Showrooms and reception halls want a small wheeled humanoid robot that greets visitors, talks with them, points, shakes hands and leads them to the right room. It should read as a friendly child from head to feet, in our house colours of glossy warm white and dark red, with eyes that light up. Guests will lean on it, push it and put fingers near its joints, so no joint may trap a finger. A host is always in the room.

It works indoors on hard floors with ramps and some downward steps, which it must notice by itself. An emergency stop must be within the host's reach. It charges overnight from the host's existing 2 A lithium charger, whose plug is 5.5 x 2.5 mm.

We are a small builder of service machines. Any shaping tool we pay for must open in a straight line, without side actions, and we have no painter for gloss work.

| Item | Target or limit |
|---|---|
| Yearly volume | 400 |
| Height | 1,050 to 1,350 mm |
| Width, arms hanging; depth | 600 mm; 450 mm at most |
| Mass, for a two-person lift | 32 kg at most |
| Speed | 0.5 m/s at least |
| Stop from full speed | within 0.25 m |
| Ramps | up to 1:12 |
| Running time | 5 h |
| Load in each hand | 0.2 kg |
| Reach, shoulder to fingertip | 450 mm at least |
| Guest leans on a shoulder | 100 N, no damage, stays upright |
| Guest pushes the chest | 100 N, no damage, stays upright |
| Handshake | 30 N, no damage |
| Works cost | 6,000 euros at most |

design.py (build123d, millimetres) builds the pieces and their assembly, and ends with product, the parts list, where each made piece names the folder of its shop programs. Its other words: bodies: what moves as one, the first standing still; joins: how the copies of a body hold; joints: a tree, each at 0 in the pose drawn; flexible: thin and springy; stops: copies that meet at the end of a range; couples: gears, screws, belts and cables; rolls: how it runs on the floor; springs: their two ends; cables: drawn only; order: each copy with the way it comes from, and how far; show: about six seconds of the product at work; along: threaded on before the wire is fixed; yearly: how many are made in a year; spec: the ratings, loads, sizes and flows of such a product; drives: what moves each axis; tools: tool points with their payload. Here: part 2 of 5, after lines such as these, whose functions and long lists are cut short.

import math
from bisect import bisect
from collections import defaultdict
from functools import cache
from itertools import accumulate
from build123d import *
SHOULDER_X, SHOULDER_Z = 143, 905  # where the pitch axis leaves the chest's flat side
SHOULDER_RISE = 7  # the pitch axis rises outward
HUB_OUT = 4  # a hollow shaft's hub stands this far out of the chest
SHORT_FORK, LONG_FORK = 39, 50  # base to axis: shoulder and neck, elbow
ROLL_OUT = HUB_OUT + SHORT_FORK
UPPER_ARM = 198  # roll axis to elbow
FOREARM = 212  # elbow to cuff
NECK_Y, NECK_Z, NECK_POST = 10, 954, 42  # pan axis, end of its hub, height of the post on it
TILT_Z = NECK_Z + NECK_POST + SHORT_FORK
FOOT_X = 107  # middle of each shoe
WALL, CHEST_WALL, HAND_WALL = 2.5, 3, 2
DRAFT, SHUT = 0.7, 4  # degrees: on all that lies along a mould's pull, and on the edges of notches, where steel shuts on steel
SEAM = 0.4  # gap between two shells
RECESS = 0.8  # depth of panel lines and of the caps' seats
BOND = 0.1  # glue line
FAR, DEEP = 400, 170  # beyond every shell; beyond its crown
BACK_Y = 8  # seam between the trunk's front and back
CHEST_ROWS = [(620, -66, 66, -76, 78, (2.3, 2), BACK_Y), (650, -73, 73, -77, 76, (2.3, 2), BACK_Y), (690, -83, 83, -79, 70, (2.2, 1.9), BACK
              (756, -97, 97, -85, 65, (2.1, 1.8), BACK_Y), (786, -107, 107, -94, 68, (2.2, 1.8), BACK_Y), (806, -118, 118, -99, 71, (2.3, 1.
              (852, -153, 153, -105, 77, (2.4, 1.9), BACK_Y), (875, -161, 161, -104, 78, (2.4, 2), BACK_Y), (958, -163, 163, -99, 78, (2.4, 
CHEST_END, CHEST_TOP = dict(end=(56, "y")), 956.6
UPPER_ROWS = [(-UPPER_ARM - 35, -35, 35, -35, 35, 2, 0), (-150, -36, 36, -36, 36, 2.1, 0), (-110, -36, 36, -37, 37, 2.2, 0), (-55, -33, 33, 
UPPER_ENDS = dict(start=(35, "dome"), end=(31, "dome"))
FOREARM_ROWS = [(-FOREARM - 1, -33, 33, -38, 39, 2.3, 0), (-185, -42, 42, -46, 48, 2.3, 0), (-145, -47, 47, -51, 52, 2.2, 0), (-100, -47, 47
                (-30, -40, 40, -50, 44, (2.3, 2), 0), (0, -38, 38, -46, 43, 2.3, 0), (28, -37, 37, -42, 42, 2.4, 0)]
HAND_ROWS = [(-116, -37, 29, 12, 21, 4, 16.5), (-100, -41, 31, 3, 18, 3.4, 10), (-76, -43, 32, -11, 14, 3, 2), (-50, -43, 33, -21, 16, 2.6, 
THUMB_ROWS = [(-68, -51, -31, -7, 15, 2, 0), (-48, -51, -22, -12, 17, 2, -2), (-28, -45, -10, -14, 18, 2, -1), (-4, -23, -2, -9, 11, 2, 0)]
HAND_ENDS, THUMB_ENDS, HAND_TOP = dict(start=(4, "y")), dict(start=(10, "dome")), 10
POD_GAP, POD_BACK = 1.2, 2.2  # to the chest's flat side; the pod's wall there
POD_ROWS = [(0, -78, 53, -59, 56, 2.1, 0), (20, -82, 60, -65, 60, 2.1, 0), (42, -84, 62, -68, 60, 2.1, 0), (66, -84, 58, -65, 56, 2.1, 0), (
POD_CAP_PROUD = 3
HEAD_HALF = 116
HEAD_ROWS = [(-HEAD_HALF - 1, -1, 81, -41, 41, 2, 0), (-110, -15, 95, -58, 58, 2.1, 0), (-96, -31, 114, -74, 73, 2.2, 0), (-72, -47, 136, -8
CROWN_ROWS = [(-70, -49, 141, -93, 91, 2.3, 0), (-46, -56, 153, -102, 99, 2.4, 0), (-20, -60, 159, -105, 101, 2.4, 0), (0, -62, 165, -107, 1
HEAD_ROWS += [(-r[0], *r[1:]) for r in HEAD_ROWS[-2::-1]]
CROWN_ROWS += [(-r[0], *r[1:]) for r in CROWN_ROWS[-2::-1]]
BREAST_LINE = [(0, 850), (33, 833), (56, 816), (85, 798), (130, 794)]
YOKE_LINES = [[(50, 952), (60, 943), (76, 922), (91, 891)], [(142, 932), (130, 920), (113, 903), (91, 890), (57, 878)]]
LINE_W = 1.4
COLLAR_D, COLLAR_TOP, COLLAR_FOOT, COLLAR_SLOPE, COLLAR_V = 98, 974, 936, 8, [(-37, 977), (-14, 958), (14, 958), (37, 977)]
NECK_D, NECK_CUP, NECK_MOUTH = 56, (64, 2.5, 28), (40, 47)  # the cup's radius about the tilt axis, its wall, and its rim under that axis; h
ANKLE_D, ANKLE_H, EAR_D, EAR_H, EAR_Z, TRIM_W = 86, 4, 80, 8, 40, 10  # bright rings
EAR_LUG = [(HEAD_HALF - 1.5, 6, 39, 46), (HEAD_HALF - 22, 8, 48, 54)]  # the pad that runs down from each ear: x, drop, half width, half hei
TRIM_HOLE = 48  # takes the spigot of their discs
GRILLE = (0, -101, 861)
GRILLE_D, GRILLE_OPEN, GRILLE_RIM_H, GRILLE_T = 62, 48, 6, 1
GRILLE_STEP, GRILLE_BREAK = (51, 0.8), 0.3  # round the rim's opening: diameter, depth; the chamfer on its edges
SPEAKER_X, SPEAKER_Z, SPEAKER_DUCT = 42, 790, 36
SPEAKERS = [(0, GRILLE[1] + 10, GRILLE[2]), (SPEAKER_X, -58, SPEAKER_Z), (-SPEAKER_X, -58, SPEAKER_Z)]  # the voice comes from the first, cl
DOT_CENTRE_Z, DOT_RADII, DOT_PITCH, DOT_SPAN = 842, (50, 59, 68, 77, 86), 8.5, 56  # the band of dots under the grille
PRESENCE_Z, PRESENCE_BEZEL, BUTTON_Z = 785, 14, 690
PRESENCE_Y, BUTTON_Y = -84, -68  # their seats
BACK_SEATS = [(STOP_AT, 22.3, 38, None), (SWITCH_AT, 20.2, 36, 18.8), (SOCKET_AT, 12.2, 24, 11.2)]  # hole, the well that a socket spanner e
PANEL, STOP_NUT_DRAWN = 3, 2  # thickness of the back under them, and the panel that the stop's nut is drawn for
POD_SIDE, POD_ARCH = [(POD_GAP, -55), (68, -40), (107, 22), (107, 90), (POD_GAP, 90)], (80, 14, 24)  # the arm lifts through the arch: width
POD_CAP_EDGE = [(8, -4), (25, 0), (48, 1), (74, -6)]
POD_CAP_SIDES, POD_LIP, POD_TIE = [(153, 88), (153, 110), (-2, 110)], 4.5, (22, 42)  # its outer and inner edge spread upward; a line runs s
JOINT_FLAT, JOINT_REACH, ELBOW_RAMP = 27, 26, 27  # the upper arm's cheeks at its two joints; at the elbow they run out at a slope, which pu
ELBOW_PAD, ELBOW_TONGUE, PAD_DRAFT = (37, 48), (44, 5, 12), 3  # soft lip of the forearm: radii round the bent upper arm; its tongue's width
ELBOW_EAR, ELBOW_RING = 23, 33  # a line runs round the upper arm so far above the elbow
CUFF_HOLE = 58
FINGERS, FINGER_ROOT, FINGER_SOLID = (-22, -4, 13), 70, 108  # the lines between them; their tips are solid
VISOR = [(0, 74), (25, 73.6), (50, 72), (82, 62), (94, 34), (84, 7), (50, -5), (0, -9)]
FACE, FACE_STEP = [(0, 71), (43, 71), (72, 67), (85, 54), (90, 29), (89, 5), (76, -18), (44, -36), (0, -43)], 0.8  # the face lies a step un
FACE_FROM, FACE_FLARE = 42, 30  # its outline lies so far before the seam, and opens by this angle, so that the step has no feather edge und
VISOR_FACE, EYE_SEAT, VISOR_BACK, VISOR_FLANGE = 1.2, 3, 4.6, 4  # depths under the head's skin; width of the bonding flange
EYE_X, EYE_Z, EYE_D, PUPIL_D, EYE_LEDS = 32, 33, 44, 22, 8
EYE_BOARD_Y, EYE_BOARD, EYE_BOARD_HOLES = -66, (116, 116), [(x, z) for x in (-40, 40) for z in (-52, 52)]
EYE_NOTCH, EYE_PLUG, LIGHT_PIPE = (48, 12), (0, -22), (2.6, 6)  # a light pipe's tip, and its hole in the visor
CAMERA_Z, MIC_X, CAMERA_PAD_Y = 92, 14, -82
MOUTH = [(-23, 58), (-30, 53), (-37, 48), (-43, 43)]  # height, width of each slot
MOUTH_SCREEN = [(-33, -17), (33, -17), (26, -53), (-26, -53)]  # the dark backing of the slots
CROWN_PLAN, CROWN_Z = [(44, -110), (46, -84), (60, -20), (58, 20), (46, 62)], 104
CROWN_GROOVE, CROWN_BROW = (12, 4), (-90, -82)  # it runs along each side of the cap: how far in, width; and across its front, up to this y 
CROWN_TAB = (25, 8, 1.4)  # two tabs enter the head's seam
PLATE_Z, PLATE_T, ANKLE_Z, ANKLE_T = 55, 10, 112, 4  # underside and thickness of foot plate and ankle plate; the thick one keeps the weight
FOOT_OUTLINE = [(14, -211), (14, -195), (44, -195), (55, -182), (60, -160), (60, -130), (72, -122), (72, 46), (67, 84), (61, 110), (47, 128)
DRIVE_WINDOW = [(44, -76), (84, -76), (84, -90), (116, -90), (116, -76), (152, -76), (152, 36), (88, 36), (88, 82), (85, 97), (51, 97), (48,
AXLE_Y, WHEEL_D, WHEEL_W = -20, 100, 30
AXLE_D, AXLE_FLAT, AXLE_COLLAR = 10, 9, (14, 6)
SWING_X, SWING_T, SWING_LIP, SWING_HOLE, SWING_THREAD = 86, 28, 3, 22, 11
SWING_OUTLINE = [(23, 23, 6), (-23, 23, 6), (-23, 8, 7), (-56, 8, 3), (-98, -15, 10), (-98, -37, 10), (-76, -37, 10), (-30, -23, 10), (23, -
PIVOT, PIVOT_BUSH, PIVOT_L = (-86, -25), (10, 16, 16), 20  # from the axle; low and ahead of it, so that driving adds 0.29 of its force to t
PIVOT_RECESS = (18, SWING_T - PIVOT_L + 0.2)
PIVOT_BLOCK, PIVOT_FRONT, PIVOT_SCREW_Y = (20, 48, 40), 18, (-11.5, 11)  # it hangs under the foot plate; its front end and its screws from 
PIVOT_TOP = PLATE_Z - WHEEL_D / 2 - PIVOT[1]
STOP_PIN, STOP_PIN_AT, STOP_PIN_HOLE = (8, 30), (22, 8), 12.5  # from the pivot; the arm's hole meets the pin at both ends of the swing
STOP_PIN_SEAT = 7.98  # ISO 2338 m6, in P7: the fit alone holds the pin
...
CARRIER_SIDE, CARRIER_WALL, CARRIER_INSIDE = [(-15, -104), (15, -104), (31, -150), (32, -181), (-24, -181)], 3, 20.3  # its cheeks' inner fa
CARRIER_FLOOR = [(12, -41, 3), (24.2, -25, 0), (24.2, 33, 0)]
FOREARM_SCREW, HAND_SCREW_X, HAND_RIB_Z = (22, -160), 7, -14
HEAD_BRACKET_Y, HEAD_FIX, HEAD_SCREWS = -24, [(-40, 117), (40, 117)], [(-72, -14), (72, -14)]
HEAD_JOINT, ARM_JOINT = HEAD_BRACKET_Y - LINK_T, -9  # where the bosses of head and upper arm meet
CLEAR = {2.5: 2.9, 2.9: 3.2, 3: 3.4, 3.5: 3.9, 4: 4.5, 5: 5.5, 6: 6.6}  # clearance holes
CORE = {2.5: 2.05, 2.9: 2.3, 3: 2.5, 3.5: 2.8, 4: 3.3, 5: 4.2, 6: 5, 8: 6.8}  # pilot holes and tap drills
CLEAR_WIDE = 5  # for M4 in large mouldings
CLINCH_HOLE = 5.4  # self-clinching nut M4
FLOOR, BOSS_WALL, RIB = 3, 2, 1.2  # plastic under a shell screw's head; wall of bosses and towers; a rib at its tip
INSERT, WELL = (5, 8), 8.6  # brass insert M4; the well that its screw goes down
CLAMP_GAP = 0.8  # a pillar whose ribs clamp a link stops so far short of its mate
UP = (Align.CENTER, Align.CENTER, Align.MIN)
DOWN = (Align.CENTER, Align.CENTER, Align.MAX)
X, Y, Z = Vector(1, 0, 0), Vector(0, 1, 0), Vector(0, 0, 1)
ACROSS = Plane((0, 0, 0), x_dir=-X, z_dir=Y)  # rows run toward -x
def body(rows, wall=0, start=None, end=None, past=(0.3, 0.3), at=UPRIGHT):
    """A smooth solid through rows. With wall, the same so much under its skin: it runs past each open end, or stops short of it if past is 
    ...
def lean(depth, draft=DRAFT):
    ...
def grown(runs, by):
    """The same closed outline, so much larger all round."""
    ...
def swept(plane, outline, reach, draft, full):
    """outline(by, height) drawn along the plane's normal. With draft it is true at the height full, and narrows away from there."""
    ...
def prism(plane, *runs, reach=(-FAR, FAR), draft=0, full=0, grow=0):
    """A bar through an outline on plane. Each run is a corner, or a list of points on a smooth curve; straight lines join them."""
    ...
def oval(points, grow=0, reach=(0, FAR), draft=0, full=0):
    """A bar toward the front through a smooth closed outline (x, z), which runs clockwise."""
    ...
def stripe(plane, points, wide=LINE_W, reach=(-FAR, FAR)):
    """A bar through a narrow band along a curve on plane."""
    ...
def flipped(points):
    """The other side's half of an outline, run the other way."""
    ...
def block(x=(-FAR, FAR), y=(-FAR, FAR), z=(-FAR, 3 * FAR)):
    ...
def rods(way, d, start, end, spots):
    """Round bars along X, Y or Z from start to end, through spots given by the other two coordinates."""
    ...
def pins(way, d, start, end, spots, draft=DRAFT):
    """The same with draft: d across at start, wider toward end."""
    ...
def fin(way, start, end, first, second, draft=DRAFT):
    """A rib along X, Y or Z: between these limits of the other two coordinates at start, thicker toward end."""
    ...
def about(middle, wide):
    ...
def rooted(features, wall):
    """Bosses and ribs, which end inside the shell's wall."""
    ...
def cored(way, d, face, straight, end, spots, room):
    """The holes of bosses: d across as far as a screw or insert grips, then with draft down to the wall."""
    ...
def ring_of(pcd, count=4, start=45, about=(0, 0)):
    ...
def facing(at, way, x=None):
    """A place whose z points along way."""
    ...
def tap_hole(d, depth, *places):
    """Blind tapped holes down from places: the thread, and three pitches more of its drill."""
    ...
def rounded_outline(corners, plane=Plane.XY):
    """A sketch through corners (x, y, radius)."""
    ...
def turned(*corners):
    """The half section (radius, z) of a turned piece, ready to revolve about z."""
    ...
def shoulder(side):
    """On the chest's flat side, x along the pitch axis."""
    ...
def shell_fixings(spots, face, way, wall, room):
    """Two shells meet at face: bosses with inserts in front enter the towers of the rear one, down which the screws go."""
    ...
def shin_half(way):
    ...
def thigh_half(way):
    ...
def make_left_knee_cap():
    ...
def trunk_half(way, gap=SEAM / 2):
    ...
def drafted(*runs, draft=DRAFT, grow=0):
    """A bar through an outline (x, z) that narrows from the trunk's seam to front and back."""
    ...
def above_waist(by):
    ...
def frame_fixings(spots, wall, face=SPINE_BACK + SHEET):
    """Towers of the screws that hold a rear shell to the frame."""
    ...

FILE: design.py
def chest_body(wall=0):
    return body(CHEST_ROWS, wall, **CHEST_END)


def chest_flats(wall):
    """What lies between the two flats that the pods turn on, and under the shoulders' top."""
    side = [(SHOULDER_X + (SHOULDER_Z - z) * math.tan(math.radians(SHOULDER_RISE)), z) for z in (FAR, CHEST_TOP)]
    return drafted(*side, *flipped(side), grow=-wall)


def collar(wall, low, high):
    radius = lambda z: COLLAR_D / 2 - wall + lean(COLLAR_TOP - z, COLLAR_SLOPE) * math.copysign(1, COLLAR_TOP - z)
    return Solid.make_cone(radius(low), radius(high), high - low, Plane((0, NECK_Y, low)))


def back_seats(wall, top):
    """Raised seats of stop button, main switch and charge socket."""
    return [pin for (x, y, z), _, well, _ in BACK_SEATS for pin in pins(Y, well + 2 * (CHEST_WALL - wall), y - top, 45, [(x, z)], SHUT)]


def hub_holes():
    return [rods(X, HUB_D + 2, -side * 6, side * 80, [(0, 0)])[0].moved(shoulder(side)) for side in (1, -1)]


@cache
def chest_room(wall):
    with BuildPart() as room:
        add([chest_body(wall), collar(wall, COLLAR_FOOT, COLLAR_TOP), *back_seats(wall, PANEL * wall / CHEST_WALL)])
        add(chest_flats(wall), mode=Mode.INTERSECT)
        add(pins(Y, GRILLE_D + 2 * wall, GRILLE[1] + wall, -DEEP, [GRILLE[::2]]), mode=Mode.SUBTRACT)
    return room.part


@cache
def chest_shell():
    level = lambda z, draft: drafted((-FAR, z), (FAR, z), (FAR, 3 * FAR), (-FAR, 3 * FAR), draft=draft)
    with BuildPart() as chest:
        add([chest_body(), *back_seats(0, 0)])
        add(above_waist(SEAM), mode=Mode.INTERSECT)
        add(chest_flats(0), mode=Mode.INTERSECT)
        add(collar(0, COLLAR_FOOT, COLLAR_TOP + 1) - level(COLLAR_TOP, -DRAFT))
        add(chest_room(CHEST_WALL), mode=Mode.SUBTRACT)
        add(collar(CHEST_WALL, COLLAR_FOOT, COLLAR_TOP + 2) & level(CHEST_TOP - 0.5, DRAFT), mode=Mode.SUBTRACT)
        add(rods(Z, NECK_D + 8, CHEST_TOP - 8, COLLAR_TOP, [(0, NECK_Y)]) + hub_holes(), mode=Mode.SUBTRACT)
    return chest.part


def chest_dots():
    """Places of the band's dots, and of those that are open to the speakers."""
    dots = []
    for r in DOT_RADII:
        count = round(math.radians(DOT_SPAN) * r / DOT_PITCH)
        dots += [(r * math.sin(a), DOT_CENTRE_Z - r * math.cos(a)) for a in (math.radians(DOT_SPAN) * k / count for k in range(-count, count + 1))]
    dots = [p for p in dots if math.dist(p, (0, PRESENCE_Z)) > 10]
    vents = [p for p in dots if math.dist((abs(p[0]), p[1]), (SPEAKER_X, SPEAKER_Z)) < 13]
    return [p for p in dots if p not in vents], vents


def make_chest_front():
    under = chest_body(RECESS)
    dimples, vents = chest_dots()
    (x, y, z), (tie_y, tie_z) = GRILLE, LOOM_LUG
    with BuildPart() as lines:  # the belly lies a step under the breastplate; two lines mark each side of the yoke
        add(prism(Plane.XZ, flipped(BREAST_LINE)[:-1], BREAST_LINE[1:], (BREAST_LINE[-1][0], 622), (-BREAST_LINE[-1][0], 622), reach=(-BACK_Y - 1, DEEP), draft=-DRAFT, full=-BACK_Y - 1))
        for line in YOKE_LINES:
            for run in (line, flipped(line)):
                add(stripe(Plane.XZ, run, reach=(44, FAR)))
        add(under, mode=Mode.SUBTRACT)
    with BuildPart() as fittings:  # a duct and two bosses for each speaker, sleeves for the sensor and the button, and a post for the leads' tie
        for at in SPEAKERS:
            add(pins(Y, SPEAKER_DUCT + 2 * RIB + 1, at[1], -DEEP, [at[::2]]) + pins(Y, 6, at[1], -DEEP, speaker_screws(at)))
            add([fin(Y, at[1], -DEEP, (SPEAKER_DUCT / 2, 22), about(0, RIB)).moved(Pos(at[0], 0, at[2]) * Rot(0, turn - math.copysign(45, at[0]), 0)) for turn in (0, 180)])
            add(pins(Y, SPEAKER_DUCT, at[1], -DEEP, [at[::2]], -DRAFT), mode=Mode.SUBTRACT)
        add(pins(Y, 8 + 2 * BOSS_WALL, PRESENCE_Y, -DEEP, [(0, PRESENCE_Z)]) + pins(Y, 12 + 2 * BOSS_WALL, BUTTON_Y, -DEEP, [(0, BUTTON_Z)]) + pins(Y, 4, tie_y + 6, -DEEP, [(LOOM_X - 8.5, tie_z)]))
    with BuildPart() as half:
        add(chest_shell())
        add(trunk_half(-1), mode=Mode.INTERSECT)
        add(lines.part, mode=Mode.SUBTRACT)
        add(prism(Plane.XZ, *COLLAR_V, reach=(10, 60), draft=-SHUT, full=36), mode=Mode.SUBTRACT)
        add([fin(Y, 0, BACK_Y, about(0, 14), about(0, HUB_D + 2), SHUT).moved(shoulder(side)) for side in (1, -1)], mode=Mode.SUBTRACT)  # slides past the hubs
        add(rooted(fittings.part, chest_body(CHEST_WALL - 0.8)))
        depths = [min(p.Y for p, _ in under.find_intersection_points(Axis((u, -FAR, v), Y))) + 0.7 for u, v in dimples]
        add([rods(Y, 2.6, -FAR, deep, [spot])[0] for spot, deep in zip(dimples, depths)] + rods(Y, 3.4, -FAR, SPEAKERS[1][1], vents), mode=Mode.SUBTRACT)
        add(pins(Y, GRILLE_D + 0.3, y, -DEEP, [(x, z)]) + pins(Y, SPEAKER_DUCT, SPEAKERS[0][1], -DEEP, [(x, z)], -DRAFT), mode=Mode.SUBTRACT)
        add(rods(Y, PRESENCE_BEZEL, -FAR, 0, [(0, PRESENCE_Z)])[0].cut(chest_body(2 * RECESS)), mode=Mode.SUBTRACT)
        add(rods(Y, 8.1, -FAR, 0, [(0, PRESENCE_Z)]) + rods(Y, 12.1, -FAR, 0, [(0, BUTTON_Z)]), mode=Mode.SUBTRACT)
        for at in SPEAKERS:
            add(cored(Y, CORE[2.9], at[1], 8, at[1] - 14, speaker_screws(at), chest_body(WALL)), mode=Mode.SUBTRACT)
        shell_fixings(CHEST_SCREWS, TRUNK_JOINT, -1, chest_body(CHEST_WALL / 2), chest_body(CHEST_WALL))
    return half.part


def speaker_screws(at):
    return [(at[0] + k * math.copysign(16.5, at[0]), at[2] + k * 16.5) for k in (1, -1)]


def make_chest_back():
    with BuildPart() as half:
        add(chest_shell())
        add(trunk_half(1), mode=Mode.INTERSECT)
        for (x, y, z), hole, _, flat in BACK_SEATS:
            add(rods(Y, hole, y - PANEL, y, [(x, z)])[0] & block(z=(z + hole / 2 - (flat or FAR), 3 * FAR)), mode=Mode.SUBTRACT)
        with BuildSketch(Plane.XZ.offset(-55)):  # vents
            with Locations((0, 700), (0, 815)):
                with GridLocations(0, 7, 1, 3):
                    SlotOverall(46, 2.6)
        extrude(amount=-25, taper=-1, mode=Mode.SUBTRACT)
        shell_fixings(CHEST_SCREWS, TRUNK_JOINT, 1, chest_body(CHEST_WALL / 2), None)
        frame_fixings(CHEST_FIX, chest_body(CHEST_WALL / 2))
    return half.part


# ---------------------------------------------------------------- arms
def pod_body(wall=0):
    return body(POD_ROWS, wall, at=ACROSS).mirror(Plane.YZ)


def pod_cap_outline(grow, draft=0):
    return prism(Plane.XZ, POD_CAP_EDGE, *POD_CAP_SIDES, reach=(-DEEP, DEEP), draft=draft, grow=grow)


def pod_hood(wall):
    """The pod from the front. Its room is open below."""
    (x0, z0), (x1, z1), (x2, z2), *top = POD_SIDE
    low = [(x0, z0 - 20), (x1 - 20 * (x2 - x1) / (z2 - z1), z1 - 20)] if wall else [(x0, z0), (x1, z1)]
    return prism(Plane.XZ, *low, (x2, z2), *top, reach=(-DEEP, DEEP), draft=DRAFT, grow=-wall * POD_BACK / WALL)


def pod_openings():
    """The arch, and the slot by which the pod drops over its hub."""
    (wide, top, corner), half = POD_ARCH, HUB_D / 2 + 0.3
    with BuildPart(mode=Mode.PRIVATE) as arch:
        extrude(rounded_outline([(-wide / 2, -100, 0), (-wide / 2, top - lean(wide / 2, SHUT), corner), (0, top, 0), (wide / 2, top - lean(wide / 2, SHUT), corner), (wide / 2, -100, 0)], Plane.YZ.offset(ROLL_OUT + 15)), amount=DEEP, dir=X)
    return [arch.part, rods(X, 2 * half, -DEEP, HUB_OUT + 2, [(0, 0)])[0] + block((-DEEP, HUB_OUT + 2), (-half, half), (-100, 0))]


POD_FIX = [(HUB_OUT + out, -down) for down, out in POD_SCREWS]


@cache
def pod_shell():
    with BuildPart() as pod:
        add(pod_body())
        add(pod_hood(0), mode=Mode.INTERSECT)
        for tool in (pod_cap_outline(0.3, -DRAFT), stripe(Plane.XZ, [(x, z - POD_LIP) for x, z in POD_CAP_EDGE])):
            add(tool.cut(pod_body(RECESS)), mode=Mode.SUBTRACT)
        add(pod_body(WALL) & pod_hood(WALL), mode=Mode.SUBTRACT)
        add(pod_openings(), mode=Mode.SUBTRACT)
    return pod.part


@cache
def pod_half(way):
    cheek, wall, (inner, outer) = SERVO_HORN + SHEET, pod_body(WALL - 1), POD_FIX
    web = fin(Y, cheek + 1, DEEP, (inner[0], outer[0]), about((inner[1] + outer[1]) / 2, 5.5))
    with BuildPart() as half:
        add(pod_shell())
        add(block(y=(way * SEAM / 2, way * FAR)), mode=Mode.INTERSECT)
        shell_fixings([POD_TIE], 0, way, wall, pod_body(WALL))
        if way > 0:  # towers on the fork's rear cheek, and a rib to the pod's back
            add(rooted([*pins(Y, 6.4 + 3, cheek, DEEP, POD_FIX), fin(Y, cheek + 1, DEEP, (HUB_OUT - 1, inner[0]), about(inner[1], RIB)), web], wall))
            add(rods(Y, CLEAR[3], cheek, DEEP, POD_FIX) + pins(Y, 6.4, cheek + FLOOR, DEEP, POD_FIX), mode=Mode.SUBTRACT)
    return half.part


@cache
def make_left_pod_cap():
    with BuildPart() as cap:
        add(pod_body(-POD_CAP_PROUD))
        add(pod_cap_outline(0), mode=Mode.INTERSECT)
        add(pod_body(RECESS - BOND), mode=Mode.SUBTRACT)
    return cap.part


def joint_notches(depth):
    """What the forks need free at both ends of the upper arm."""
    flat, reach, slope = JOINT_FLAT - depth, JOINT_REACH + depth, math.radians(ELBOW_RAMP)
    foot = JOINT_REACH - UPPER_ARM + depth * math.tan(slope / 2)
    cheek, step = [(flat, -FAR), (flat, foot), (flat + 20, foot + 20 / math.tan(slope)), (flat + 20, -FAR)], [(flat, -reach), (flat + 20, -reach - 3), (flat + 20, 60), (flat, 60)]
    top = prism(Plane.XZ, *[(x, UPPER_ROWS[-1][0] - 1 - depth + z) for x, z in ((-50, 0), (50, 0), (50, 20), (-50, 20))], reach=(-60, 60), draft=-SHUT)
    return [top] + [prism(Plane.YZ, *outline) for outline in (step, flipped(step))] + [prism(Plane.XZ, *outline, reach=(-60, 60), draft=-DRAFT) for outline in (cheek, flipped(cheek))]


UPPER_SCREWS, SMALL_WELL = [(0, -LINK + LINK_PEG), (0, -LINK - LINK_PEG)], 5.8


def upper_arm_openings():
    """For horns and idlers, and two slots for the cables."""
    slot = lambda plane, middle, long, y0, y1, reach: prism(plane, *[(y, middle + way * (long / 2 + lean(10, 2 * SHUT) * (y == 0))) for way, ys in ((-1, (y0, 0, y1)), (1, (y1, 0, y0))) for y in ys], reach=reach)
    return [*rods(X, 26, -FAR, FAR, [(0, -UPPER_ARM)]), slot(Plane.YZ, 4, 38, -7, 7, (-FAR, -16)), slot(Plane((0, 0, 0), x_dir=Y, z_dir=Z), 0, 13, -10, 18, (-FAR, -UPPER_ARM - 20))]


@cache
def upper_arm_room(wall):
    return body(UPPER_ROWS, wall, **UPPER_ENDS).cut(*joint_notches(wall * 2 / WALL))


@cache
def upper_arm_shell():
    ring = ELBOW_RING - UPPER_ARM
    with BuildPart() as arm:
        add(upper_arm_room(0))
        add(prism(Plane.XZ, (-50, ring), (50, ring), (50, ring + 1), (-50, ring + 1), reach=(-60, 60), draft=-DRAFT).cut(body(UPPER_ROWS, RECESS, **UPPER_ENDS)), mode=Mode.SUBTRACT)
        add(upper_arm_room(WALL), mode=Mode.SUBTRACT)
        add(rods(Y, 26, -FAR, FAR, [(0, 0)]) + upper_arm_openings(), mode=Mode.SUBTRACT)
    return arm.part


def gussets(way, face, end, spot, wide=15):
    """Two crossed ribs round a pillar, which bear on a link."""
    u, v = spot
    return [fin(way, face, end, about(u, a), about(v, b)) for a, b in ((wide, RIB), (RIB, wide))]


@cache
def upper_arm_half(way):
    """One pillar passes through the upper link, and its ribs clamp it. Two more ribs bear on the legs of the lower link."""
    leg, tip = SERVO_T / 2 + LINK_T, LINK_PEG_D - 0.9
    ribs = [fin(Y, way * 2, way * DEEP, sorted((side * (leg + CLOCK_RIB_PLAY + lean(LINK_W / 2 - 2)), side * 50)), about(CLOCK_RIB_Z, RIB)) for side in (1, -1)]
    ends = [ARM_JOINT + CLAMP_GAP * (way > 0), ARM_JOINT]
    with BuildPart() as half:
        add(upper_arm_shell())
        add(block(y=(way * SEAM / 2, way * FAR)), mode=Mode.INTERSECT)
        pillars = [pins(Y, tip if way > 0 else 6, end, way * 50, [spot], 0.55)[0] for spot, end in zip(UPPER_SCREWS, ends)]
        add(rooted([*pillars, *gussets(Y, way * leg, way * 50, UPPER_SCREWS[0]), *ribs], body(UPPER_ROWS, WALL / 2, **UPPER_ENDS)))
        if way > 0:
            add(rods(Y, CLEAR[2.9], -DEEP, DEEP, UPPER_SCREWS) + pins(Y, SMALL_WELL, ARM_JOINT + CLAMP_GAP + FLOOR, 50, UPPER_SCREWS, 0.55), mode=Mode.SUBTRACT)
        else:
            add(cored(Y, CORE[2.9], ARM_JOINT, 10, -34, UPPER_SCREWS, body(UPPER_ROWS, WALL, **UPPER_ENDS)), mode=Mode.SUBTRACT)
    return half.part


def forearm_outline():
    """The forearm from the side, with draft: an ear round the elbow, its mouth in front of that, and the cuff."""
    corners = [(-ELBOW_EAR, -17, 10), (-ELBOW_EAR, ELBOW_EAR, ELBOW_EAR - 1), (ELBOW_EAR, ELBOW_EAR, ELBOW_EAR - 1), (ELBOW_EAR, -8, 6), (60, -8, 0), (60, -FOREARM, 0), (-60, -FOREARM, 0), (-60, -54, 0)]
    def outline(by, height):
        points = [p for p, in grown([[c[:2]] for c in corners], by)]
        return rounded_outline([(p.X, p.Y, c[2] and c[2] + by) for p, c in zip(points, corners)]).wire().moved(Pos(0, 0, height))
    return swept(Plane.YZ, outline, (-60, 60), DRAFT, 0)


def pad_cone(r, start, draft=PAD_DRAFT):
    """Round the upper arm as it lies when fully bent: from start before the elbow forward, widening by the mould's draft."""
    return Solid.make_cone(r, r + 60 * math.tan(math.radians(draft)), 60, Plane((0, -start, 0), x_dir=Z, z_dir=-Y))


def forearm_room(wall):
    return body(FOREARM_ROWS, wall) & prism(Plane.YZ, (-FAR, -FOREARM), (FAR, -FOREARM), (FAR, FAR), (-FAR, FAR), reach=(-60, 60), draft=DRAFT, grow=-wall)


def cuff_hole():
    return rods(Z, CUFF_HOLE, -FAR, -FOREARM + 4, [(0, 0)])[0]


@cache
def forearm_shell():
    with BuildPart() as arm:
        add(body(FOREARM_ROWS))
        add(forearm_outline(), mode=Mode.INTERSECT)
        add(forearm_room(WALL), mode=Mode.SUBTRACT)
        add([pad_cone(ELBOW_PAD[1], ELBOW_EAR + BOND), cuff_hole()], mode=Mode.SUBTRACT)
    return arm.part


FOREARM_PEG, CARRIER_FACE = (0, -LONG_FORK - LINK_PEG), SERVO_T / 2 + lean(LINK_LEG + LONG_FORK + FOREARM_SCREW[1])


@cache
def forearm_half(way):
    """A peg of each half enters the link. One long screw goes from the inner half through the wrist's carrier into a boss of the outer one."""
    leg, cheek, far, tip = SERVO_T / 2 + LINK_T, SERVO_HORN + SHEET, way * 60, LINK_PEG_D - 0.3
    features = [*pins(X, tip, way * (leg - 3), far, [FOREARM_PEG]), *gussets(X, way * (leg + BOND), far, FOREARM_PEG)]
    if way > 0:
        features += [*pins(X, tip, CARRIER_FACE - 3, far, [FOREARM_SCREW]), *gussets(X, CARRIER_FACE, far, FOREARM_SCREW)]
    else:
        features += pins(X, 7.4 + 2 * BOSS_WALL, -CARRIER_FACE, far, [FOREARM_SCREW]) + pins(X, 6.4 + 3, -cheek, far, [(0, 0)])
    with BuildPart() as half:
        add(forearm_shell())
        add(block(x=(way * SEAM / 2, way * FAR)), mode=Mode.INTERSECT)
        add(rooted(features, body(FOREARM_ROWS, WALL / 2)))
        add(cored(X, INSERT[0], way * (leg - 3), 3, far, [FOREARM_PEG], body(FOREARM_ROWS, WALL)), mode=Mode.SUBTRACT)
        if way > 0:
            add(cored(X, INSERT[0], CARRIER_FACE - 3, 10, far, [FOREARM_SCREW], body(FOREARM_ROWS, WALL)) + pins(X, 13, SERVO_HORN, far, [(0, 0)]), mode=Mode.SUBTRACT)  # the idler's screw shows at the elbow
        else:
            add(rods(X, CLEAR_WIDE, 0, far, [FOREARM_SCREW]) + pins(X, 7.4, -CARRIER_FACE - FLOOR, far, [FOREARM_SCREW]), mode=Mode.SUBTRACT)
            add(rods(X, CLEAR[3], 0, far, [(0, 0)]) + pins(X, 6.4, -cheek - FLOOR, far, [(0, 0)]), mode=Mode.SUBTRACT)
    return half.part


def make_left_forearm_outer():
    return forearm_half(1)


def make_left_forearm_inner():
    return forearm_half(-1)


def make_elbow_pad():
    """Skinned foam, flush with the forearm. It closes the elbow's mouth, and nothing hard comes within 12 mm of the upper arm there."""
    (inner, outer), (wide, thick, end), back = ELBOW_PAD, ELBOW_TONGUE, ELBOW_EAR + 2 * BOND
    with BuildPart() as tongue:
        add(pad_cone(inner + thick, end))
        add(fin(Y, 0, -back - 1, about(0, wide - 2), (-FAR, 0), PAD_DRAFT), mode=Mode.INTERSECT)
    with BuildPart() as pad:
        add(body(FOREARM_ROWS))
        add(forearm_outline(), mode=Mode.INTERSECT)
        add(pad_cone(outer - BOND, back), mode=Mode.INTERSECT)
        add(tongue.part)
        add([pad_cone(inner, end - 1), block(z=(-ELBOW_EAR, FAR))], mode=Mode.SUBTRACT)
    return pad.part


PALMWARD = Plane((0, 0, 0), x_dir=Z, z_dir=-X)


def hand_side(way, gap):
    """All that lies on the back's (1) or the palm's (-1) side of the hand's seam."""
    line = [(way * gap - r[6], max(r[0], HAND_ROWS[0][0] + HAND_ENDS["start"][0])) for r in HAND_ROWS]
    return prism(Plane.XZ, (line[0][0], -DEEP), line, (line[-1][0], 50), (way * FAR, 50), (way * FAR, -DEEP))


@cache
def hand_body(wall):
    with BuildPart() as hand:
        add([body(HAND_ROWS, wall, **HAND_ENDS, at=PALMWARD), body(THUMB_ROWS, wall, **THUMB_ENDS, at=PALMWARD)])
        add(prism(Plane.YZ, (-FAR, -FAR), (FAR, -FAR), (FAR, HAND_TOP - wall), (-FAR, HAND_TOP - wall), reach=(-60, 60), draft=DRAFT), mode=Mode.INTERSECT)
    return hand.part


def wrist_bore():
    return rods(Z, WRIST_BEARING[0] + 0.2, HAND_RIB_Z - 2, FAR, [(0, 0)])[0]

@cache
def hand_half(way):
    """Four fingers side by side, and the thumb laid along the first. The halves are bonded; their end wall and a rib hold the wrist's shaft, and a rib across the palm takes its twist from the screw's boss."""
    tip, screw, hub = HAND_ROWS[0][0], [(0, WRIST_SCREW_Z + FOREARM)], WRIST_BEARING[0] / 2
    with BuildPart() as lines:
        add([block(y=about(y, LINE_W), z=(-FAR, -FINGER_ROOT)) for y in FINGERS])
        add(body(HAND_ROWS, RECESS, **HAND_ENDS, at=PALMWARD), mode=Mode.SUBTRACT)
        add([prism(Plane.YZ, (y - 4, tip - 1), (y + 4, tip - 1), (y, tip + 3), reach=(-30, 0), draft=-1, full=-HAND_ROWS[0][6]) for y in FINGERS])
    with BuildPart() as half:
        add(hand_body(0))
        add(hand_side(way, BOND * (way < 0)), mode=Mode.INTERSECT)
        add(lines.part, mode=Mode.SUBTRACT)
        add(hand_body(HAND_WALL) & fin(X, -way * 30, way * 30, (-FAR, FAR), (-FINGER_SOLID, FAR), -1), mode=Mode.SUBTRACT)
        inside = [fin(X, way * 0.8, way * 40, (-14, 14), about(HAND_RIB_Z, RIB))] + ([*pins(X, 6.4 + 3, -hub, -40, screw), fin(X, -hub, -40, (-30, 30), about(screw[0][1], RIB))] if way < 0 else [])
        add(rooted(inside, body(HAND_ROWS, HAND_WALL / 2, **HAND_ENDS, at=PALMWARD)))
        add(wrist_bore(), mode=Mode.SUBTRACT)
        if way < 0:
            add(rods(X, CLEAR[3], 0, -40, screw) + pins(X, 6.4, -HAND_SCREW_X, -40, screw), mode=Mode.SUBTRACT)
    return half.part


def make_left_hand_back():
    return hand_half(1)


def make_left_hand_palm():
    return hand_half(-1)


def carrier_holes():
    """Across its cheeks: the link's screws, and the forearm's."""
    return [(way * SERVO_SCREWS[1], SERVO_SCREWS[0] - LINK - LONG_FORK) for way in (1, -1)], [FOREARM_SCREW]


def carrier_blank():
    """As it leaves the mould, its bore still to be reamed."""
    (bottom, top), ears, end = WRIST_FLOOR, WRIST_HORN + SMALL_HORN - SMALL_EAR, CARRIER_SIDE[0][1]
    face, posts = SERVO_T / 2 - lean(end + LONG_FORK + LINK_LEG), [(v, u) for u, v in SMALL_HOLES]
    with BuildPart() as blank:
        add([fin(Z, end, top - 2, sorted((way * face, way * (face - CARRIER_WALL + 0.6))), (-60, 60)) for way in (1, -1)])
        add(prism(Plane.YZ, *CARRIER_SIDE), mode=Mode.INTERSECT)
        extrude(rounded_outline(CARRIER_FLOOR + [(-x, y, r) for x, y, r in CARRIER_FLOOR[::-1]], Plane.XY.offset(top)), amount=CARRIER_WALL, dir=-Z)
        add(pins(Z, WRIST_BEARING[1] + 6, bottom, top, [(0, 0)]) + pins(Z, 6, ears, top, posts))
        add(pins(Z, WRIST_SEAT - 1.2, bottom, top, [(0, 0)]) + pins(Z, CORE[2.9] - 0.1, ears - 10, ears, posts, 0.55), mode=Mode.SUBTRACT)
    return blank.part


def make_wrist_carrier():
    link, forearm = carrier_holes()
    with BuildPart() as carrier:
        add(carrier_blank())
        add(rods(Z, WRIST_SEAT, *WRIST_FLOOR, [(0, 0)]), mode=Mode.SUBTRACT)
        for way in (1, -1):
            add(rods(X, CLEAR[3], way * 15, way * FAR, link) + rods(X, LINK_PEG_D, way * 15, way * FAR, forearm), mode=Mode.SUBTRACT)
    return carrier.part


# ---------------------------------------------------------------- head, about the tilt axis
def head_body(wall=0):
    return body(HEAD_ROWS, wall, at=ACROSS)


def head_bulk(wall):
    """With the pad under each ear, between the ears' flats."""
    lugs = [Solid.make_loft([Wire([Edge.make_ellipse(high - wall, wide - wall, Plane((side * (x - wall), 0, EAR_Z - drop), x_dir=Z, z_dir=X))]) for x, drop, wide, high in EAR_LUG]) for side in (1, -1)]
    with BuildPart() as bulk:
        add([head_body(wall), *lugs])
        add(prism(Plane.XZ, (-HEAD_HALF, -FAR), (HEAD_HALF, -FAR), (HEAD_HALF, FAR), (-HEAD_HALF, FAR), reach=(-DEEP, DEEP), draft=DRAFT, grow=-wall), mode=Mode.INTERSECT)
    return bulk.part


def visor_outline(grow):
    return oval(VISOR + flipped(VISOR)[1:-1], grow + 0.7, reach=(30, 120), draft=1, full=30)


def crown_outline(grow):
    return prism(Plane.XY, CROWN_PLAN, flipped(CROWN_PLAN), reach=(CROWN_Z - grow, 190), draft=2, full=CROWN_Z - grow, grow=grow + 1)


def head_openings():
    """For the ears' spigots; and for the neck's cup, which fills its opening at every angle."""
    with BuildPart(mode=Mode.PRIVATE) as mouth:
        with BuildSketch(Plane.XY.offset(-30)):
            Ellipse(*NECK_MOUTH)
        extrude(amount=-DEEP)
    return [*rods(X, TRIM_HOLE, -FAR, FAR, [(0, EAR_Z)]), mouth.part]


def crown_tabs(play):
    x, wide, thick = CROWN_TAB
    return [fin(Z, 132, 175, about(way * x, wide + 2 * play), about(0, thick + 2 * play)) for way in (1, -1)]


@cache
def head_shell():
    with BuildPart() as head:
        add(head_bulk(0))
        add(head_bulk(WALL), mode=Mode.SUBTRACT)
        add(head_openings() + crown_tabs(0.3), mode=Mode.SUBTRACT)
    return head.part


def make_head_front():
    mics, face, board, lens = [(-MIC_X, CAMERA_Z), (MIC_X, CAMERA_Z)], EYE_BOARD_Y - BOARD_T, [(x, EYE_Z + z) for x, z in EYE_BOARD_HOLES], [(0, CAMERA_Z)]
    wall, room = head_body(WALL - 1), head_body(WALL)
    with BuildPart() as half:
        add(head_shell())
        add(block(y=(-SEAM / 2, -FAR)), mode=Mode.INTERSECT)
        add(oval(FACE + flipped(FACE)[1:-1], reach=(FACE_FROM, 110), draft=-FACE_FLARE, full=FACE_FROM).cut(head_body(FACE_STEP)), mode=Mode.SUBTRACT)
        add(visor_outline(0.25), mode=Mode.SUBTRACT)
        with BuildSketch(Plane.XZ.offset(50)):
            for z, wide in MOUTH:
                with Locations((0, z)):
                    SlotOverall(wide, 2.2)
        extrude(amount=60, taper=-1, mode=Mode.SUBTRACT)
        add(rooted(pins(Y, 6, face, -DEEP, board) + pins(Y, 8 + 2 * BOSS_WALL, CAMERA_PAD_Y, -DEEP, lens) + pins(Y, 9, CAMERA_PAD_Y, -DEEP, mics), wall))
        add(pins(Y, 8.1, -100, CAMERA_PAD_Y, lens) + pins(Y, 4.8, CAMERA_PAD_Y, -120, mics, -DRAFT) + rods(Y, 6.1, CAMERA_PAD_Y - 5, CAMERA_PAD_Y, mics), mode=Mode.SUBTRACT)
        add(cored(Y, CORE[2.9], face, 8, face - 20, board, room), mode=Mode.SUBTRACT)
        shell_fixings(HEAD_FIX + HEAD_SCREWS, HEAD_JOINT, -1, wall, room)
    return half.part


def make_head_back():
    with BuildPart() as half:
        add(head_shell())
        add(block(y=(SEAM / 2, FAR)), mode=Mode.INTERSECT)
        frame_fixings(HEAD_FIX, head_body(WALL / 2), HEAD_BRACKET_Y)  # these towers clamp the bracket
        shell_fixings(HEAD_SCREWS, HEAD_JOINT, 1, head_body(WALL / 2), None)
    return half.part


def crown_body(wall=0):
    return body(CROWN_ROWS, wall, at=ACROSS)


def crown_room(wall):
    """Its hollow begins behind its solid front lip."""
    return crown_body(wall) & crown_outline(-wall) & prism(Plane.XY, [(-70, -76), (0, -92), (70, -76)], (70, DEEP), (-70, DEEP), reach=(CROWN_Z, 190), draft=2, full=CROWN_Z, grow=-wall)


def make_crown_cap():
    line = [(x - CROWN_GROOVE[0], y + 5 * (y > 50)) for x, y in CROWN_PLAN]
    low, half = CROWN_Z + CROWN_GROOVE[0], line[1][0]
    with BuildPart() as grooves:
        add([stripe(Plane.XY, run, CROWN_GROOVE[1], (low, FAR)) for run in (line, flipped(line))])
        add(prism(Plane.XY, [(-half, CROWN_BROW[1]), (0, CROWN_BROW[0]), (half, CROWN_BROW[1])], (half, -DEEP), (-half, -DEEP), reach=(low, low + 30), draft=-1, full=low))
        add(crown_body(RECESS), mode=Mode.SUBTRACT)
    with BuildPart() as cap:
        add(crown_body())
        add(crown_outline(0), mode=Mode.INTERSECT)
        add(grooves.part, mode=Mode.SUBTRACT)
        add(head_body(-BOND), mode=Mode.SUBTRACT)
        add(crown_room(WALL), mode=Mode.SUBTRACT)
        add(rooted([tab & block(z=(146, FAR)) for tab in crown_tabs(0)], crown_body(WALL - 1)))
    return cap.part


def make_mouth_screen():
    with BuildPart() as screen:
        add(head_body(WALL + BOND))
        add(prism(Plane.XZ, *MOUTH_SCREEN, reach=(NECK_MOUTH[1], 110), draft=1, full=30), mode=Mode.INTERSECT)
        add(head_body(WALL + 1.6), mode=Mode.SUBTRACT)
    return screen.part


def eye_ring(side, grow):
    spot = [(side * EYE_X, EYE_Z)]
    return rods(Y, EYE_D + 2 * grow, -FAR, -30, spot)[0].cut(*rods(Y, PUPIL_D - 2 * grow, -FAR, 0, spot))


def eye_leds(side):
    return ring_of((EYE_D + PUPIL_D) / 2, EYE_LEDS, 22.5, (side * EYE_X, EYE_Z))


def make_visor():
    with BuildPart() as flange:  # bonded behind the window's rim
        add(head_body(WALL + BOND))
        add(visor_outline(VISOR_FLANGE), mode=Mode.INTERSECT)
    with BuildPart() as visor:
        add(head_body(VISOR_FACE))
        add(visor_outline(0), mode=Mode.INTERSECT)
        add(flange.part)
        add(head_body(VISOR_BACK), mode=Mode.SUBTRACT)
        for side in (1, -1):
            add(eye_ring(side, 0.25).cut(head_body(EYE_SEAT)), mode=Mode.SUBTRACT)
            add(rods(Y, LIGHT_PIPE[1], -FAR, 0, eye_leds(side)), mode=Mode.SUBTRACT)
    return visor.part


@cache
def make_left_eye():
    """A ring lens, flush in the visor, with a light pipe down to each lamp."""
    with BuildPart() as eye:
        add(eye_ring(1, 0))
        add(head_body(EYE_SEAT - BOND), mode=Mode.SUBTRACT)
        add(pins(Y, LIGHT_PIPE[0], EYE_BOARD_Y - BOARD_T - 2.5, -120, eye_leds(1)))
        add(head_body(VISOR_FACE), mode=Mode.INTERSECT)
    return eye.part


def neck_waist():
    """Height at which the cup leaves the post."""
    return TILT_Z - NECK_Z - math.sqrt(NECK_CUP[0] ** 2 - (NECK_D / 2) ** 2)


def neck_bulk(wall):
    """The post, widest where the cup leaves it."""
    r, waist = NECK_D / 2 - wall, neck_waist()
    return revolve(turned((0, -3), (r - lean(waist + 3), -3), (r, waist), (r - lean(NECK_POST - waist), NECK_POST - wall), (0, NECK_POST - wall)), Axis.Z, mode=Mode.PRIVATE)


def neck_cup(wall):
    r, axis = NECK_CUP[0] - wall, TILT_Z - NECK_Z
    return Solid.make_sphere(r).moved(Pos(0, 0, axis))


def make_neck_post():
    (_, wall, rim), axis, bolts, under = NECK_CUP, TILT_Z - NECK_Z, ring_of(HUB_PCD), NECK_POST - FLOOR
    with BuildPart() as room:  # cored from below, round a sleeve for each screw and one for the cables
        add(pins(Z, NECK_D - 2 * WALL, -3, under, [(0, 0)], -DRAFT))
        add(pins(Z, CLEAR[4] + 3.5, 0, NECK_POST, bolts) + pins(Z, FORK_HOLE, SHEET, NECK_POST, [(0, 0)]), mode=Mode.SUBTRACT)
        add([fin(Z, SHEET, NECK_POST, (-NECK_D, NECK_D), about(0, RIB)).moved(Rot(0, 0, turn)) for turn in (45, 135)], mode=Mode.SUBTRACT)
    with BuildPart() as post:
        add(neck_cup(0) - neck_cup(wall) - block(z=(axis - rim, FAR)))  # keeps fingers out of the head
        add(neck_bulk(0))
        add(room.part, mode=Mode.SUBTRACT)
        add(pins(Z, FORK_HOLE - 0.6, NECK_POST + SHEET + 1, NECK_POST, [(0, 0)]))  # collar that centres the fork and keeps the cables off its edge
        add(pins(Z, CABLE_BUSH[1] + 0.4, NECK_POST + SHEET + 1, -3, [(0, 0)]) + pins(Z, CLEAR[4], NECK_POST, -3, bolts), mode=Mode.SUBTRACT)
        add(pins(Z, FORK_HOLE + 0.2, SHEET, -3, [(0, 0)]), mode=Mode.SUBTRACT)  # for the hub's spigot
    return post.part


def trim_disc(d, high):
    """The white middle of an ear or ankle. Its rim holds the bright ring, and its spigot is bonded in the shell."""
    rim, under, spigot, top = d / 2 - TRIM_W + 1.8, high + 1.8, TRIM_HOLE / 2 - BOND, high + 4
    slope = lean(under + WALL)
    with BuildPart() as disc:
        revolve(turned((0, under), (spigot - 1.4 - slope, under, 1), (spigot - 1.4, -WALL), (spigot, -WALL), (spigot + slope, under, 1), (rim - 3, under - 1), (rim - 2, high - 2), (rim, high - 2),
                       (rim - 0.2, top - 1.4, 2), (rim - 9.8, top, 20), (0, top)), Axis.Z)
    return disc.part


def make_ear_disc():
    return trim_disc(EAR_D, EAR_H)


def make_ankle_disc():
    return trim_disc(ANKLE_D, ANKLE_H)


# ---------------------------------------------------------------- left halves, and their mirror images
def make_left_shin_front():
    return shin_half(-1)


def make_left_shin_back():
    return shin_half(1)


def make_left_thigh_front():
    return thigh_half(-1)


def make_left_thigh_back():
    return thigh_half(1)


def make_left_pod_front():
    return pod_half(-1)


def make_left_pod_back():
    return pod_half(1)


def make_left_upper_arm_front():
    return upper_arm_half(-1)


def make_left_upper_arm_back():
    return upper_arm_half(1)


def make_right_shin_front():
    return mirror(make_left_shin_front(), Plane.YZ)


def make_right_shin_back():
    return mirror(make_left_shin_back(), Plane.YZ)


def make_right_thigh_front():
    return mirror(make_left_thigh_front(), Plane.YZ)


def make_right_thigh_back():
    return mirror(make_left_thigh_back(), Plane.YZ)


def make_right_knee_cap():
    return mirror(make_left_knee_cap(), Plane.YZ)


def make_right_pod_front():
    return mirror(make_left_pod_front(), Plane.YZ)


def make_right_pod_back():
    return mirror(make_left_pod_back(), Plane.YZ)


def make_right_pod_cap():
    return mirror(make_left_pod_cap(), Plane.YZ)


def make_right_upper_arm_front():
    return mirror(make_left_upper_arm_front(), Plane.YZ)


def make_right_upper_arm_back():
    return mirror(make_left_upper_arm_back(), Plane.YZ)


def make_right_forearm_outer():
    return mirror(make_left_forearm_outer(), Plane.YZ)


def make_right_forearm_inner():
    return mirror(make_left_forearm_inner(), Plane.YZ)


def make_right_hand_back():
    return mirror(make_left_hand_back(), Plane.YZ)


def make_right_hand_palm():
    return mirror(make_left_hand_palm(), Plane.YZ)


def make_right_eye():
    return mirror(make_left_eye(), Plane.YZ)


# ---------------------------------------------------------------- bright trim
def trim_ring(d, high):
    bore = d / 2 - TRIM_W
    with BuildPart() as ring:
        revolve(turned((bore, 0), (d / 2, 0), (d / 2, high, high - 2), (bore + 2, high), (bore + 2, high - 2), (bore, high - 2)), Axis.Z)
    return ring.part


def make_ear_ring():
    return trim_ring(EAR_D, EAR_H)


def make_ankle_ring():
    return trim_ring(ANKLE_D, ANKLE_H)


def make_grille_rim():
    r, top, (step, deep), edge = GRILLE_OPEN / 2, GRILLE_RIM_H, GRILLE_STEP, GRILLE_BREAK
    with BuildPart() as rim:
        revolve(turned((r + 2, 0), (GRILLE_D / 2, 0), (GRILLE_D / 2, top, 4), (step / 2 + edge, top), (step / 2, top - edge), (step / 2, top - deep),
                       (r + edge, top - deep), (r, top - deep - edge), (r, top - 2), (r + 2, top - 2)), Axis.Z)
    return rim.part


def make_grille():
    with BuildPart() as grille:
        with BuildSketch():
            Circle(GRILLE_OPEN / 2 + 1.8)
            Circle(5, mode=Mode.SUBTRACT)
            with PolarLocations(0, 7):  # a whirl of slots
                SlotArc(Edge.make_three_point_arc((11, 0), (13.5, 9), (9, 19)), 2.2, mode=Mode.SUBTRACT)
        extrude(amount=GRILLE_T)
    return grille.part


def at_foot(spots):
    return [(FOOT_X + x, y) for x, y in spots]


def pivot_block_holes():
    """Along the block from the pivot: its screws, and its dowels."""
    return [[(0, y) for y in places] for places in (PIVOT_SCREW_Y, (0, STOP_PIN_AT[0]))]


def holder_screws():
    return at_foot((x + way * HOLDER_PITCH / 2, y) for x, y, _ in DROP_AT for way in (1, -1))


def foot_plate_holes():
    """Through holes and tapped holes of the left foot's plate, by size."""
    screws, dowels = [[(PIVOT_X + PIVOT_BLOCK[0] / 2, AXLE_Y + PIVOT[0] + y) for _, y in spots] for spots in pivot_block_holes()]
    castors, heel = [(x0 + x, y0 + y) for x0, y0 in CASTORS for x, y in CASTOR_HOLES], [(HEEL_AT[0] + x, HEEL_AT[1]) for x in HEEL_SCREW_X]
    return {6: POSTS, 2.9: holder_screws() + heel, PIVOT_DOWEL[0] + DOWEL_PLAY: dowels}, {5: screws, 4: castors, 3: [(FOOT_X, RANGE_Y + y) for y in RANGE_SCREWS]}


def plate_holes(through, tapped, thick):
    for sizes, drill in ((through, CLEAR), (tapped, {})):
        for size, spots in sizes.items():
            add(rods(Z, drill.get(size, size), 0, thick, spots), mode=Mode.SUBTRACT)


def make_foot_plate():
    with BuildPart() as plate:
        extrude(rounded_outline([(*p, 6) for p in at_foot(FOOT_OUTLINE + flipped(FOOT_OUTLINE))]), amount=PLATE_T, dir=Z)
        extrude(rounded_outline([(*p, 2) for p in DRIVE_WINDOW]), amount=PLATE_T, dir=Z, mode=Mode.SUBTRACT)
        plate_holes(*foot_plate_holes(), PLATE_T)
    return plate.part


def make_roller_rail():
    """Hangs from z = 0, the same for both feet."""
    (thick, high), (front, back) = RAIL, RAIL_Y
    with BuildPart() as rail:
        add(block((-thick / 2, thick / 2), (front, back), (-high, 0)))
        add(rods(Z, CLEAR[6], -high, 0, [(0, y) for _, y in POSTS[2:]]), mode=Mode.SUBTRACT)
        add(rods(X, ROLLER_STUD[0], -thick, thick, [(y, ROLLER_Z - PLATE_Z) for y in ROLLER_Y]), mode=Mode.SUBTRACT)  # M8
    return rail.part


def make_heel_fork():
    """The roller turns on the x axis."""
    (wide, deep), (reach, high), (d, tread), top = HEEL_FORK, HEEL_HEAD, HEEL_ROLLER, PLATE_Z - HEEL_AT[2]
    with BuildPart() as fork:
        add(block((-wide / 2, wide / 2), (-deep / 2, deep / 2), (0, top)))
        add(rods(X, deep, -wide / 2, wide / 2, [(0, 0)]))
        add(block((0, reach), (-deep / 2, deep / 2), (top - high, top)))
        add(rods(X, d + 3, -tread / 2 - 0.5, tread / 2 + 0.5, [(0, 0)]), mode=Mode.SUBTRACT)
        add(rods(X, HEEL_SEAT, -wide, wide, [(0, 0)]), mode=Mode.SUBTRACT)
        add(rods(Z, CORE[2.9], top - 10.5, top, [(x, 0) for x in HEEL_SCREW_X]), mode=Mode.SUBTRACT)
    return fork.part


def drop_seat():
    return Pos(0, *HOLDER_SEAT) * Rot(-DROP_TILT, 0, 0) * Rot(0, 0, 90)


def make_drop_holder():
    with BuildPart() as holder:
        Box(*HOLDER, align=DOWN)
        with Locations(drop_seat()):
            Box(FAR, FAR, FAR, align=DOWN, mode=Mode.SUBTRACT)
            with GridLocations(1, DROP_PITCH, 1, 2):
                Cylinder(CORE[2.9] / 2, HOLDER[1], align=UP, mode=Mode.SUBTRACT)
        add(rods(Z, CORE[2.9], -10.5, 0, [(way * HOLDER_PITCH / 2, 0) for way in (1, -1)]), mode=Mode.SUBTRACT)
    return holder.part


def flange_holes(x=COLUMN_X, y=COLUMN_Y):
    return [(x + u * FLANGE_PITCH / 2, y + v * FLANGE_PITCH / 2) for u in (-1, 1) for v in (-1, 1)]


def ankle_plate_holes():
    driver = [(DRIVER_AT[0] + x, DRIVER_AT[1] + y) for x, y in DRIVER_HOLES]
    return {6: POSTS + flange_holes()}, {6: [(SWING_X + SWING_T / 2, AXLE_Y + SPRING_Y)], 4: [(PACK_X, way * STRAP_SCREW_Y) for way in (1, -1)] + at_foot(SHOE_SCREWS), 3: driver}


def make_ankle_plate():
    (x0, x1, y0, y1), (half, toe) = ANKLE_PLATE, ANKLE_TOE
    tongue = [(FOOT_X - half, y0, 3), (FOOT_X - half, toe, 8), (FOOT_X + half, toe, 8), (FOOT_X + half, y0, 3)]
    with BuildPart() as plate:
        extrude(rounded_outline([(x0, y0, 8), *tongue, (x1, y0, 8), (x1, y1, 18), (POSTS[1][0] - 10, y1, 8), (POSTS[1][0] - 10, 34, 5), (x0, 34, 8)]), amount=ANKLE_T, dir=Z)
        plate_holes(*ankle_plate_holes(), ANKLE_T)
    return plate.part


def make_foot_post():
    with BuildPart() as post:
        Cylinder(POST_D / 2, POST_L, align=UP)
        tap_hole(6, POST_THREAD, Pos(0, 0, POST_L), facing((0, 0, 0), -Z))
    return post.part


def make_pivot_block():
    """About the pivot, the same for both feet."""
    (thick, length, high), top, (screws, dowels), (drill, deep) = PIVOT_BLOCK, PIVOT_TOP, pivot_block_holes(), PIVOT_DOWEL_HOLE
    with BuildPart() as pivot:
        with Locations((0, length / 2 - PIVOT_FRONT, top)):
            Box(thick, length, high, align=DOWN)
        add(rods(X, 8, -thick, thick, [(0, 0)]), mode=Mode.SUBTRACT)  # M8
        add(rods(X, STOP_PIN_SEAT, -thick, thick, [STOP_PIN_AT]) + rods(Z, CLEAR[5], top - high, top, screws), mode=Mode.SUBTRACT)
        with Locations(*[(*spot, top - deep) for spot in dowels]):
            Cylinder(PIVOT_DOWEL[0] / 2, deep, align=UP, mode=Mode.SUBTRACT)
            Cone(0, drill / 2, 0.3 * drill, align=DOWN, mode=Mode.SUBTRACT)
    return pivot.part


def swing_arm(side):
    """Lies on its wheel side, the axle along z; x runs forward in the left arm and aft in the right one."""
    _, seat, _ = BEARINGS["6000"]
    pivot = (side * PIVOT[0], PIVOT[1])
    with BuildPart() as arm:
        extrude(rounded_outline([(side * y, z, r) for y, z, r in SWING_OUTLINE]), amount=SWING_T, dir=Z)
        with Locations((0, 0, SWING_T)):
            CounterBoreHole(SWING_HOLE / 2, seat / 2, SWING_T - SWING_LIP)
            Cone(seat / 2, seat / 2 + 0.5, 0.5, align=DOWN, mode=Mode.SUBTRACT)
            with Locations(pivot):
                CounterBoreHole(PIVOT_BUSH[1] / 2, PIVOT_RECESS[0] / 2, PIVOT_RECESS[1])
                with Locations((side * STOP_PIN_AT[0], STOP_PIN_AT[1])):
                    Hole(STOP_PIN_HOLE / 2)
        tap_hole(4, SWING_THREAD, *[Pos(u * GEARBOX_SCREW, v * GEARBOX_SCREW, SWING_T) for u in (-1, 1) for v in (-1, 1)])
        tap_hole(6, SEAT_THREAD, facing((side * SPRING_Y, SPRING_Z - WHEEL_D / 2, SWING_T / 2), Y))
    return arm.part


def make_left_swing_arm():
    return swing_arm(-1)


def make_right_swing_arm():
    return swing_arm(1)


def make_axle():
    r, (collar, wide) = AXLE_D / 2, AXLE_COLLAR
    with BuildPart() as axle:
        revolve(turned((0, -AXLE_IN), (r - 0.5, -AXLE_IN), (r, 0.5 - AXLE_IN), (r, 0), (collar / 2, 0), (collar / 2, wide), (r, wide), (r, AXLE_OUT - 0.5), (r - 0.5, AXLE_OUT), (0, AXLE_OUT)), Axis.Z)
        add([block(x=(AXLE_FLAT - r, FAR), z=ends) for ends in ((-FAR, AXLE_FLAT_L - AXLE_IN), (AXLE_OUT - AXLE_FLAT_L, FAR))], mode=Mode.SUBTRACT)
        tap_hole(5, AXLE_THREAD, Pos(0, 0, AXLE_OUT), facing((0, 0, -AXLE_IN), -Z))
    return axle.part


def sleeve(bore, outside, length):
    with BuildPart() as tube:
        Cylinder(outside / 2, length, align=UP)
        Hole(bore / 2)
    return tube.part


def make_axle_spacer():
    return sleeve(*AXLE_SPACER)


def bent(line, thick, wide):
    """A strip, wide along x, bent square at each corner of its middle line (y, z), with an inside radius of its thickness."""
    points = [Vector(p) for p in line]
    ways = [(b - a).normalized() for a, b in zip(points, points[1:])]
    sides = []
    for side in (1, -1):
        corners = []
        for point, before, after in zip(points, [ways[0], *ways], [*ways, ways[-1]]):
            turn = before.cross(after).Z
            shift = Z.cross(before + after if abs(turn) > 0.5 else before) * (side * thick / 2)
            corners.append(((point + shift).X, (point + shift).Y, 0 if abs(turn) < 0.5 else thick if turn * side > 0 else 2 * thick))
        sides.append(corners)
    return Solid.extrude(rounded_outline(sides[0] + sides[1][::-1], Plane.YZ.offset(-wide / 2)).face(), X * wide)


def make_pack_strap():
    side, top, low = (PACK[1] + STRAP_PLAY + STRAP_T) / 2, STRAP_H + STRAP_T / 2, STRAP_T / 2
    with BuildPart() as strap:
        add(bent([(-side - STRAP_FOOT, low), (-side, low), (-side, top), (side, top), (side, low), (side + STRAP_FOOT, low)], STRAP_T, STRAP_W))
        tab = (PACK[0] + STRAP_PLAY + STRAP_T) / 2
        add(Rot(0, 0, 90) * bent([(-tab, top - 12), (-tab, top), (tab, top), (tab, top - 12)], STRAP_T, STRAP_W))  # keeps the pack from sliding out sideways
        with Locations((0, STRAP_SCREW_Y), (0, -STRAP_SCREW_Y)):
            Hole(CLEAR[4] / 2)
    return strap.part


def leg_tube_holes():
    """Size and height of the holes through both its front and its back; the cables' hole is in the front only."""
    return [(TUBE_SLEEVE[1], z - TUBE_Z) for z in SHIN_SCREW_Z + THIGH_SCREW_Z], (GROMMET[0], CABLE_HOLE_Z - TUBE_Z)


def make_leg_tube():
    screws, (cable, height) = leg_tube_holes()
    with BuildPart() as tube:
        with BuildSketch():
            RectangleRounded(TUBE, TUBE, 2 * TUBE_WALL)
            offset(amount=-TUBE_WALL, mode=Mode.SUBTRACT)
        extrude(amount=TUBE_L)
        add([rods(Y, d, -TUBE, TUBE, [(0, z)])[0] for d, z in screws] + rods(Y, cable, -TUBE, 0, [(0, height)]), mode=Mode.SUBTRACT)
    return tube.part


def make_leg_flange():
    with BuildPart() as flange:
        with BuildSketch():
            RectangleRounded(FLANGE, FLANGE, (FLANGE - FLANGE_PITCH) / 2)
        extrude(amount=FLANGE_T)
        Hole(FLANGE_BORE / 2)
        with Locations(*flange_holes(0, 0)):
            Hole(3)  # M6
    return flange.part


def make_pelvis_bridge():
    leg, half, end = (BRIDGE_INSIDE + SHEET) / 2, FLANGE / 2, COLUMN_X + FLANGE / 2
    with BuildPart() as bridge:
        add(bent([(-leg, BRIDGE_LIP), (-leg, SHEET / 2), (leg, SHEET / 2), (leg, BRIDGE_H)], SHEET, 2 * BRIDGE_LEG_X))
        with BuildSketch():
            RectangleRounded(2 * end, 2 * half, (FLANGE - FLANGE_PITCH) / 2)
        extrude(amount=SHEET)
        for side in (1, -1):
            add(rods(Z, CLEAR[6], 0, SHEET, flange_holes(side * COLUMN_X, 0)) + rods(Z, SNAP_BUSHES["Pelvis"], 0, SHEET, [(side * COLUMN_X, 0)]), mode=Mode.SUBTRACT)
        add(rods(Y, CLEAR[5], 0, FAR, [(x, z - PELVIS_Z) for x, z in SPINE_BOLTS[:4]]) + rods(Y, CLINCH_HOLE, 0, FAR, [(x, z - PELVIS_Z) for x, z in PELVIS_FIX]), mode=Mode.SUBTRACT)
    return bridge.part


def converter_screws():
    return [(0, CONVERTER_Z + way * CONVERTER_PITCH / 2) for way in (1, -1)]

def resistor_screws():
    """Up the spine's side, on its middle line."""
    return [(0, RESISTOR_Z + way * RESISTOR_PITCH / 2) for way in (1, -1)]


def make_spine():
    wide, deep = SPINE
    with BuildPart() as spine:
        with BuildSketch(Plane.XY.offset(SPINE_Z[0])):
            RectangleRounded(wide, deep, SPINE_WALL + 1)
            offset(amount=-SPINE_WALL, mode=Mode.SUBTRACT)
        extrude(amount=SPINE_Z[1] - SPINE_Z[0])
        cut, end = SPINE_NOTCH - deep / 2, SPINE_Z[1] + 1
        extrude(rounded_outline([(-deep, SPINE_STEP, 0), (cut, SPINE_STEP, SPINE_ROOT), (cut, end, 0), (-deep, end, 0)], Plane.YZ), amount=wide, both=True, mode=Mode.SUBTRACT)
        add(rods(Y, CLEAR[5], 0, deep, SPINE_BOLTS) + rods(Y, BOLT_ACCESS, -deep, 0, SPINE_BOLTS[:-2]), mode=Mode.SUBTRACT)
        add(rods(Y, 3, 0, deep, converter_screws()) + rods(Y, 3, -deep, 0, TRAY_SCREWS) + rods(X, 3, -wide, 0, resistor_screws()), mode=Mode.SUBTRACT)  # M3
    return spine.part


def standoff_spots():
    """For the two boards, and for the computer."""
    return [(x, z0 + z) for z0, holes in ((POWER_Z, POWER_HOLES), (MOTION_Z, MOTION_HOLES)) for x, z in holes], [(COMPUTER_X + x, COMPUTER_Z + z) for x, z in COMPUTER_HOLES]
